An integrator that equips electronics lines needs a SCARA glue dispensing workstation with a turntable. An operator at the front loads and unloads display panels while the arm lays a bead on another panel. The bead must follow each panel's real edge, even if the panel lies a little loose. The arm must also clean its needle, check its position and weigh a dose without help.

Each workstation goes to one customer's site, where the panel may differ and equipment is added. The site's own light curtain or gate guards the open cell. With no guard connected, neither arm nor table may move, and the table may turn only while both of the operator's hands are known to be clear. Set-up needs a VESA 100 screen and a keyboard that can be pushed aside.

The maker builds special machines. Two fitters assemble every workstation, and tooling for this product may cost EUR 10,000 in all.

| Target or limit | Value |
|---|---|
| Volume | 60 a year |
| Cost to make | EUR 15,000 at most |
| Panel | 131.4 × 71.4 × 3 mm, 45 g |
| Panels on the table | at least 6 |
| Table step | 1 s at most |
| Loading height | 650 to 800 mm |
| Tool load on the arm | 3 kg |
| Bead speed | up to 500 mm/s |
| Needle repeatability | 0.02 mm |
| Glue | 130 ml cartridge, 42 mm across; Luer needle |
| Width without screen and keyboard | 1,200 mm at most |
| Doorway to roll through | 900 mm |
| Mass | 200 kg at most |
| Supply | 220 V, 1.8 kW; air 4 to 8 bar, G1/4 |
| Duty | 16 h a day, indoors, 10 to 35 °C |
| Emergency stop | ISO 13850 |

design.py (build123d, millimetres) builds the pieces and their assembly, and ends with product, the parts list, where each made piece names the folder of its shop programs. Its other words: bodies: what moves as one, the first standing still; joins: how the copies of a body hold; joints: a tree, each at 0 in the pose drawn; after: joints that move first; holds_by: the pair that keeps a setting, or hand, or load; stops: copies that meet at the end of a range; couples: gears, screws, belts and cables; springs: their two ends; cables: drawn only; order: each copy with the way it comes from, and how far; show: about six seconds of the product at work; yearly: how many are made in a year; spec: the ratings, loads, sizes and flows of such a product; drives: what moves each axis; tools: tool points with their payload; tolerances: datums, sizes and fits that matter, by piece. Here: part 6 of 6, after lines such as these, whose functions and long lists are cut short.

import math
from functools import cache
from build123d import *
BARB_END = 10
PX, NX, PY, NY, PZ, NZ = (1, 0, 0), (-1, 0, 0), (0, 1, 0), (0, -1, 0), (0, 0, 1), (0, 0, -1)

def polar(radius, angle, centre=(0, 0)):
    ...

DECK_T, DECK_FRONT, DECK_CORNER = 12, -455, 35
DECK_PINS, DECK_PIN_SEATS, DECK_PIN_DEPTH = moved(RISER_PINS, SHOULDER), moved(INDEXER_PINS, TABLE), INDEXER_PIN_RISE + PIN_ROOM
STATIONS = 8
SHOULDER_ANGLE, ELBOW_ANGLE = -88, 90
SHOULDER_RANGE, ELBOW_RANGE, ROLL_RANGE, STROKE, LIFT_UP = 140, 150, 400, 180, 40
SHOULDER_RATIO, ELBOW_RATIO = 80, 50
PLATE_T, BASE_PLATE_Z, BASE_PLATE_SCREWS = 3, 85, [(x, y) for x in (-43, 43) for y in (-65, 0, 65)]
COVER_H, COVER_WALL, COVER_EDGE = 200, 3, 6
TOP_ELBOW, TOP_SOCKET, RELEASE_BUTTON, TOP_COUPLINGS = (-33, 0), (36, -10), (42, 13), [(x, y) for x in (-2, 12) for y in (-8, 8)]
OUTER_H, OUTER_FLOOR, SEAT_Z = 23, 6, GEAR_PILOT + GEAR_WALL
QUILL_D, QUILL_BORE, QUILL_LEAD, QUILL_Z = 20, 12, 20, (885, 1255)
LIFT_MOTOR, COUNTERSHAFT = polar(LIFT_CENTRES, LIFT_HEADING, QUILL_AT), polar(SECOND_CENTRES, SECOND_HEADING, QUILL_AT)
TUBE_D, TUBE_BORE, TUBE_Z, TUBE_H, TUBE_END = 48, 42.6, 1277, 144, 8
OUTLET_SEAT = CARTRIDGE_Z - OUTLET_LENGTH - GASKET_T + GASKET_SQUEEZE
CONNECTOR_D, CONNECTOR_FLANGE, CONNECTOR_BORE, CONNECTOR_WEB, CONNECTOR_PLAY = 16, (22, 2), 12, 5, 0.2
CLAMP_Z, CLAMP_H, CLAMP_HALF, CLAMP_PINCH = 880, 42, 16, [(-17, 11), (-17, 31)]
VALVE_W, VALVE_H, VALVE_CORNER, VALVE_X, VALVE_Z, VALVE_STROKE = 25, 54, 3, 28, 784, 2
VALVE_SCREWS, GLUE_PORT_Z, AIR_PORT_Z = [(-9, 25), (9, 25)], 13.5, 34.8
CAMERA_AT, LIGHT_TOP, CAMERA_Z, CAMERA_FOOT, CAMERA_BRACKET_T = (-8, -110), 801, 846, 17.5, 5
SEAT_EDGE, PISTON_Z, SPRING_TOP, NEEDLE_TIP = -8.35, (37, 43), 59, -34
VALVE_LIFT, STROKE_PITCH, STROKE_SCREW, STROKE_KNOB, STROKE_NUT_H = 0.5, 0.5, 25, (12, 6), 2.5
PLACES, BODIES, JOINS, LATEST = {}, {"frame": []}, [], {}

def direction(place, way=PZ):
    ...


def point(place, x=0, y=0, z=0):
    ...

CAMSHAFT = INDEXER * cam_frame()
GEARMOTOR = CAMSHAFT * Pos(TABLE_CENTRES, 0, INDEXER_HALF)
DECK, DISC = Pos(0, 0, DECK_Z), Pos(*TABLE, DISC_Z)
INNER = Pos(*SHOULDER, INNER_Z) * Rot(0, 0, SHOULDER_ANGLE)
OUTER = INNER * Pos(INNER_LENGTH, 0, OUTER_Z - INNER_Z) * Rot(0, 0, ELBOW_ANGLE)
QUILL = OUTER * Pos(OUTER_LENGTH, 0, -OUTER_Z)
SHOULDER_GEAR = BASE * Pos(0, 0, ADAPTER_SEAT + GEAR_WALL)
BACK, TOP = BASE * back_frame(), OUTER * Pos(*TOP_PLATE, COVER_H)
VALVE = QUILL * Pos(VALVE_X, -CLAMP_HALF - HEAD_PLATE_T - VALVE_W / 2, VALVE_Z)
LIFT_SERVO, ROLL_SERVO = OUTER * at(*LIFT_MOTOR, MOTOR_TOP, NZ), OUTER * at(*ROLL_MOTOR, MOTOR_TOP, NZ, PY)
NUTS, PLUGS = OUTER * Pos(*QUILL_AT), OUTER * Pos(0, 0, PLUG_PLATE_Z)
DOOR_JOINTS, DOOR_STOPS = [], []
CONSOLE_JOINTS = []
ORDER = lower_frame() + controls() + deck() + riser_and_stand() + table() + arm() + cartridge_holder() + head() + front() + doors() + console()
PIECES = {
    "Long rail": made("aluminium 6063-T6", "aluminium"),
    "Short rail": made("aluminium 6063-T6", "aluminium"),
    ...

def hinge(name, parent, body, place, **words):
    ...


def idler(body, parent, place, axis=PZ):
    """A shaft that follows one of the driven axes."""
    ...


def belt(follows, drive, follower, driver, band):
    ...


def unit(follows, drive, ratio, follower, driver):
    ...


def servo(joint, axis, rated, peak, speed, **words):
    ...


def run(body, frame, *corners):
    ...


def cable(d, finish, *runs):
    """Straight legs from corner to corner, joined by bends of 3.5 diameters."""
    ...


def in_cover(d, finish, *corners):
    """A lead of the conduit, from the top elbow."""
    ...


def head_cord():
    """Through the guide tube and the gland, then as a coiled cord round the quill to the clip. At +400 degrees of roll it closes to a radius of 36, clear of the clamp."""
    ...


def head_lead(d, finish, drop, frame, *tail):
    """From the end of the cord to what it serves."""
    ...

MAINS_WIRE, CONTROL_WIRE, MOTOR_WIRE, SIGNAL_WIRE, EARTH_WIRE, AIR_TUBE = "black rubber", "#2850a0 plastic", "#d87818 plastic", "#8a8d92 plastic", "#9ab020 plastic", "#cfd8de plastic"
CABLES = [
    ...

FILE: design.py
    cable(4, AIR_TUBE, run("quill", QUILL, (0, 0, OUTLET_SEAT - CONNECTOR_WEB - 9), (0, 0, 868), (16, 6, 848), (72, -20, 830), (72, -37, VALVE_Z + GLUE_PORT_Z), (54, -37, VALVE_Z + GLUE_PORT_Z))),
    in_cover(4, AIR_TUBE, (2, 0, 176), (47, -8, 176), (47, -8, COVER_H + PLATE_T - BARB_END)),
    # The cartridge's air arches from the cover to a swivel on the quill's axis, so the roll doesn't twist it
    {"d": 4, "finish": AIR_TUBE, "through": [["outer link", point(TOP, *TOP_COUPLINGS[2], PLATE_T + 9), PZ], ["outer link", point(TOP, 40, -8, 300), direction(TOP, (0.3, 0, 1))],
                                             ["quill", point(QUILL, z=TUBE_Z + TUBE_H + 47), NZ]]},
    head_cord(),
    head_lead(5, SIGNAL_WIRE, 23, QUILL * Pos(*CAMERA_AT, CAMERA_Z), (-38, 42, -41), (-38, 10, 62), (0, 0, 62), (0, 0, 41)),
    head_lead(4, SIGNAL_WIRE, 38, QUILL * Pos(*CAMERA_AT, LIGHT_TOP), (*polar(62, 110), -11)),
    head_lead(4, AIR_TUBE, 22, VALVE, (-55, -26, 28), (-25, -44, AIR_PORT_Z), (0, -44, AIR_PORT_Z), (0, -26, AIR_PORT_Z)),
]

NO_STROKE, FULL_STROKE = (360 * (lift - VALVE_LIFT) / STROKE_PITCH for lift in (0, VALVE_STROKE))  # degrees of the stroke screw; turned further, it leaves the stem to the cap's stop

product = {
    "name": "SCARA turntable glue dispensing workstation",
    "yearly": 60,
    "pieces": {name: piece if "bought" in piece else {"folder": name.lower().replace(" ", "_"), **piece} for name, piece in PIECES.items()},
    "bodies": BODIES,
    "joins": JOINS,
    "joints": [
        hinge("shoulder", "frame", "inner link", INNER, range=[-SHOULDER_RANGE - SHOULDER_ANGLE, SHOULDER_RANGE - SHOULDER_ANGLE]),
        hinge("elbow", "inner link", "outer link", OUTER, range=[-ELBOW_RANGE - ELBOW_ANGLE, ELBOW_RANGE - ELBOW_ANGLE],
              after={"roll": -90}),  # the ring light passes the base only when it is turned toward the elbow
        hinge("roll", "outer link", "spline nut", NUTS, range=[-ROLL_RANGE, ROLL_RANGE]),
        {"name": "lift", "type": "slide", "on": "spline nut", "moves": "quill", "at": point(NUTS), "axis": PZ, "range": [LIFT_UP - STROKE, LIFT_UP],
         "after": {"shoulder": 140, "elbow": -60}},  # the whole stroke is free only beside the table
        hinge("table", "frame", "table", DISC),
        {"name": "valve", "type": "slide", "on": "quill", "moves": "valve stem", "at": point(VALVE), "axis": PZ, "range": [0, VALVE_STROKE], "after": {"stroke screw": FULL_STROKE}},
        {"name": "stroke screw", "type": "screw", "on": "quill", "moves": "stroke screw", "at": point(VALVE), "axis": PZ, "pitch": STROKE_PITCH, "range": [NO_STROKE, FULL_STROKE],
         "after": {"stroke lock": -NO_STROKE}, "holds_by": ["Stroke lock nut-1", "Valve cap-1"]},
        {"name": "stroke lock", "type": "screw", "on": "stroke screw", "moves": "stroke lock", "at": point(VALVE), "axis": PZ, "pitch": STROKE_PITCH, "range": [0, -2 * NO_STROKE]},
        idler("shoulder rotor", "frame", SHOULDER_GEAR),
        idler("elbow rotor", "outer link", OUTER),
        idler("screw nut", "outer link", NUTS),
        idler("lift rotor", "outer link", LIFT_SERVO),
        idler("countershaft", "outer link", OUTER * Pos(*COUNTERSHAFT, OUTER_H)),
        idler("roll rotor", "outer link", ROLL_SERVO),
        idler("camshaft", "frame", CAMSHAFT, PX),
        idler("table motor", "frame", GEARMOTOR, PX),
        *DOOR_JOINTS,
        *CONSOLE_JOINTS,
    ],
    "stops": [
        {"joint": "lift", "at": LIFT_UP, "between": ["Quill bumper-2", "Spline nut-1"]},
        {"joint": "lift", "at": LIFT_UP - STROKE, "between": ["Quill bumper-1", "Screw nut-1"]},
        {"joint": "valve", "at": 0, "between": ["Valve stem-1", "Valve nozzle-1"]},
        {"joint": "valve", "at": VALVE_STROKE, "between": ["Valve piston-1", "Valve cap-1"]},
        *DOOR_STOPS,
    ],

    "couples": [
        unit("shoulder rotor", "shoulder", SHOULDER_RATIO + 1, "Shoulder wave generator", "Shoulder circular spline"),
        unit("elbow rotor", "elbow", -ELBOW_RATIO - 1, "Elbow wave generator", "Elbow flexspline"),
        unit("screw nut", "lift", -360 / QUILL_LEAD, "Screw nut", "Quill"),  # it also turns with the roll, to hold the height
        belt("lift rotor", "screw nut", "Lift motor pulley-1", "Lift pulley-1", "Lift belt"),
        belt("countershaft", "roll", "Countershaft pinion-1", "Roll pulley-1", "Roll belt"),
        belt("roll rotor", "countershaft", "Roll motor pulley-1", "Countershaft wheel-1", "Countershaft belt"),
        unit("camshaft", "table", STATIONS, "Indexer camshaft", "Indexer turret"),
        belt("table motor", "camshaft", "Table pulley-2", "Table pulley-1", "Table belt"),
    ],
    "springs": [{"copy": "Valve spring-1", "from": ["valve stem", point(VALVE, z=PISTON_Z[1])], "to": ["quill", point(VALVE, z=SPRING_TOP)]}],
    "drives": [
        servo("shoulder", "Shoulder", 44, 96, 415),
        servo("elbow", "Elbow", 24, 72, 660),
        servo("lift", "Lift", 150, 450, 1000, brake=True, **{"with": "roll"}),
        servo("roll", "Roll", 3.4, 10, 2400),
        {"joint": "table", "by": ["Table gearmotor-1", "Table gearmotor shaft-1"], "rated": 40, "peak": 80, "speed": 52, "brake": True},
        {"joint": "valve", "by": ["Valve body-1", "Valve piston-1"], "rated": 95, "peak": 140, "speed": 100},
    ],
    "tools": [{"on": "Tool clamp-1", "at": point(QUILL, z=CLAMP_Z), "payload_kg": 3}],
    "cables": CABLES,
    "order": ORDER,
    "show": [
        {"move": {"table": 45, "lift": 35}, "seconds": 0.9},
        {"move": {"shoulder": 3, "elbow": -5, "lift": -25}, "seconds": 0.5},
        {"move": {"valve": VALVE_LIFT}, "seconds": 0.1},
        {"move": {"shoulder": -15.5, "elbow": 12}, "seconds": 0.6},
        {"move": {"shoulder": -13, "elbow": -3}, "seconds": 0.3},
        {"move": {"shoulder": 5.5, "elbow": -21}, "seconds": 0.6},
        {"move": {"shoulder": 3, "elbow": -5}, "seconds": 0.3},
        {"move": {"lift": 35, "valve": 0}, "seconds": 0.4},
        {"move": {"table": 90, "shoulder": 38.6, "elbow": 2.6, "roll": 90}, "seconds": 1},
        {"move": {"lift": -33}, "seconds": 0.4},
        {"move": {"lift": 35}, "seconds": 0.4},
        {"move": {"shoulder": 0, "elbow": 0, "roll": 0}, "seconds": 0.9},
    ],
    "tolerances": {"Deck": {"datums": [[0, 0, -DECK_T], [*DECK_PIN_SEATS[0], DECK_PIN_DEPTH / 2 - DECK_T], [*DECK_PINS[1], -DECK_T / 2]]}},  # the underside, and a pin hole each of indexer and riser
    "spec": {"grams": 200000, "volts": 220, "watts": 1800, "mates": [["VESA plate-1", "VESA 100"]],
             "flows": [{"of": "glue", "bar": 6, "in": point(VALVE, VALVE_W / 2 + 10, 0, GLUE_PORT_Z), "out": point(VALVE, z=NEEDLE_TIP + 2), "open": {"stroke screw": FULL_STROKE, "valve": VALVE_STROKE}, "shut": {"valve": 0}, "bore": 0.6}]},
}
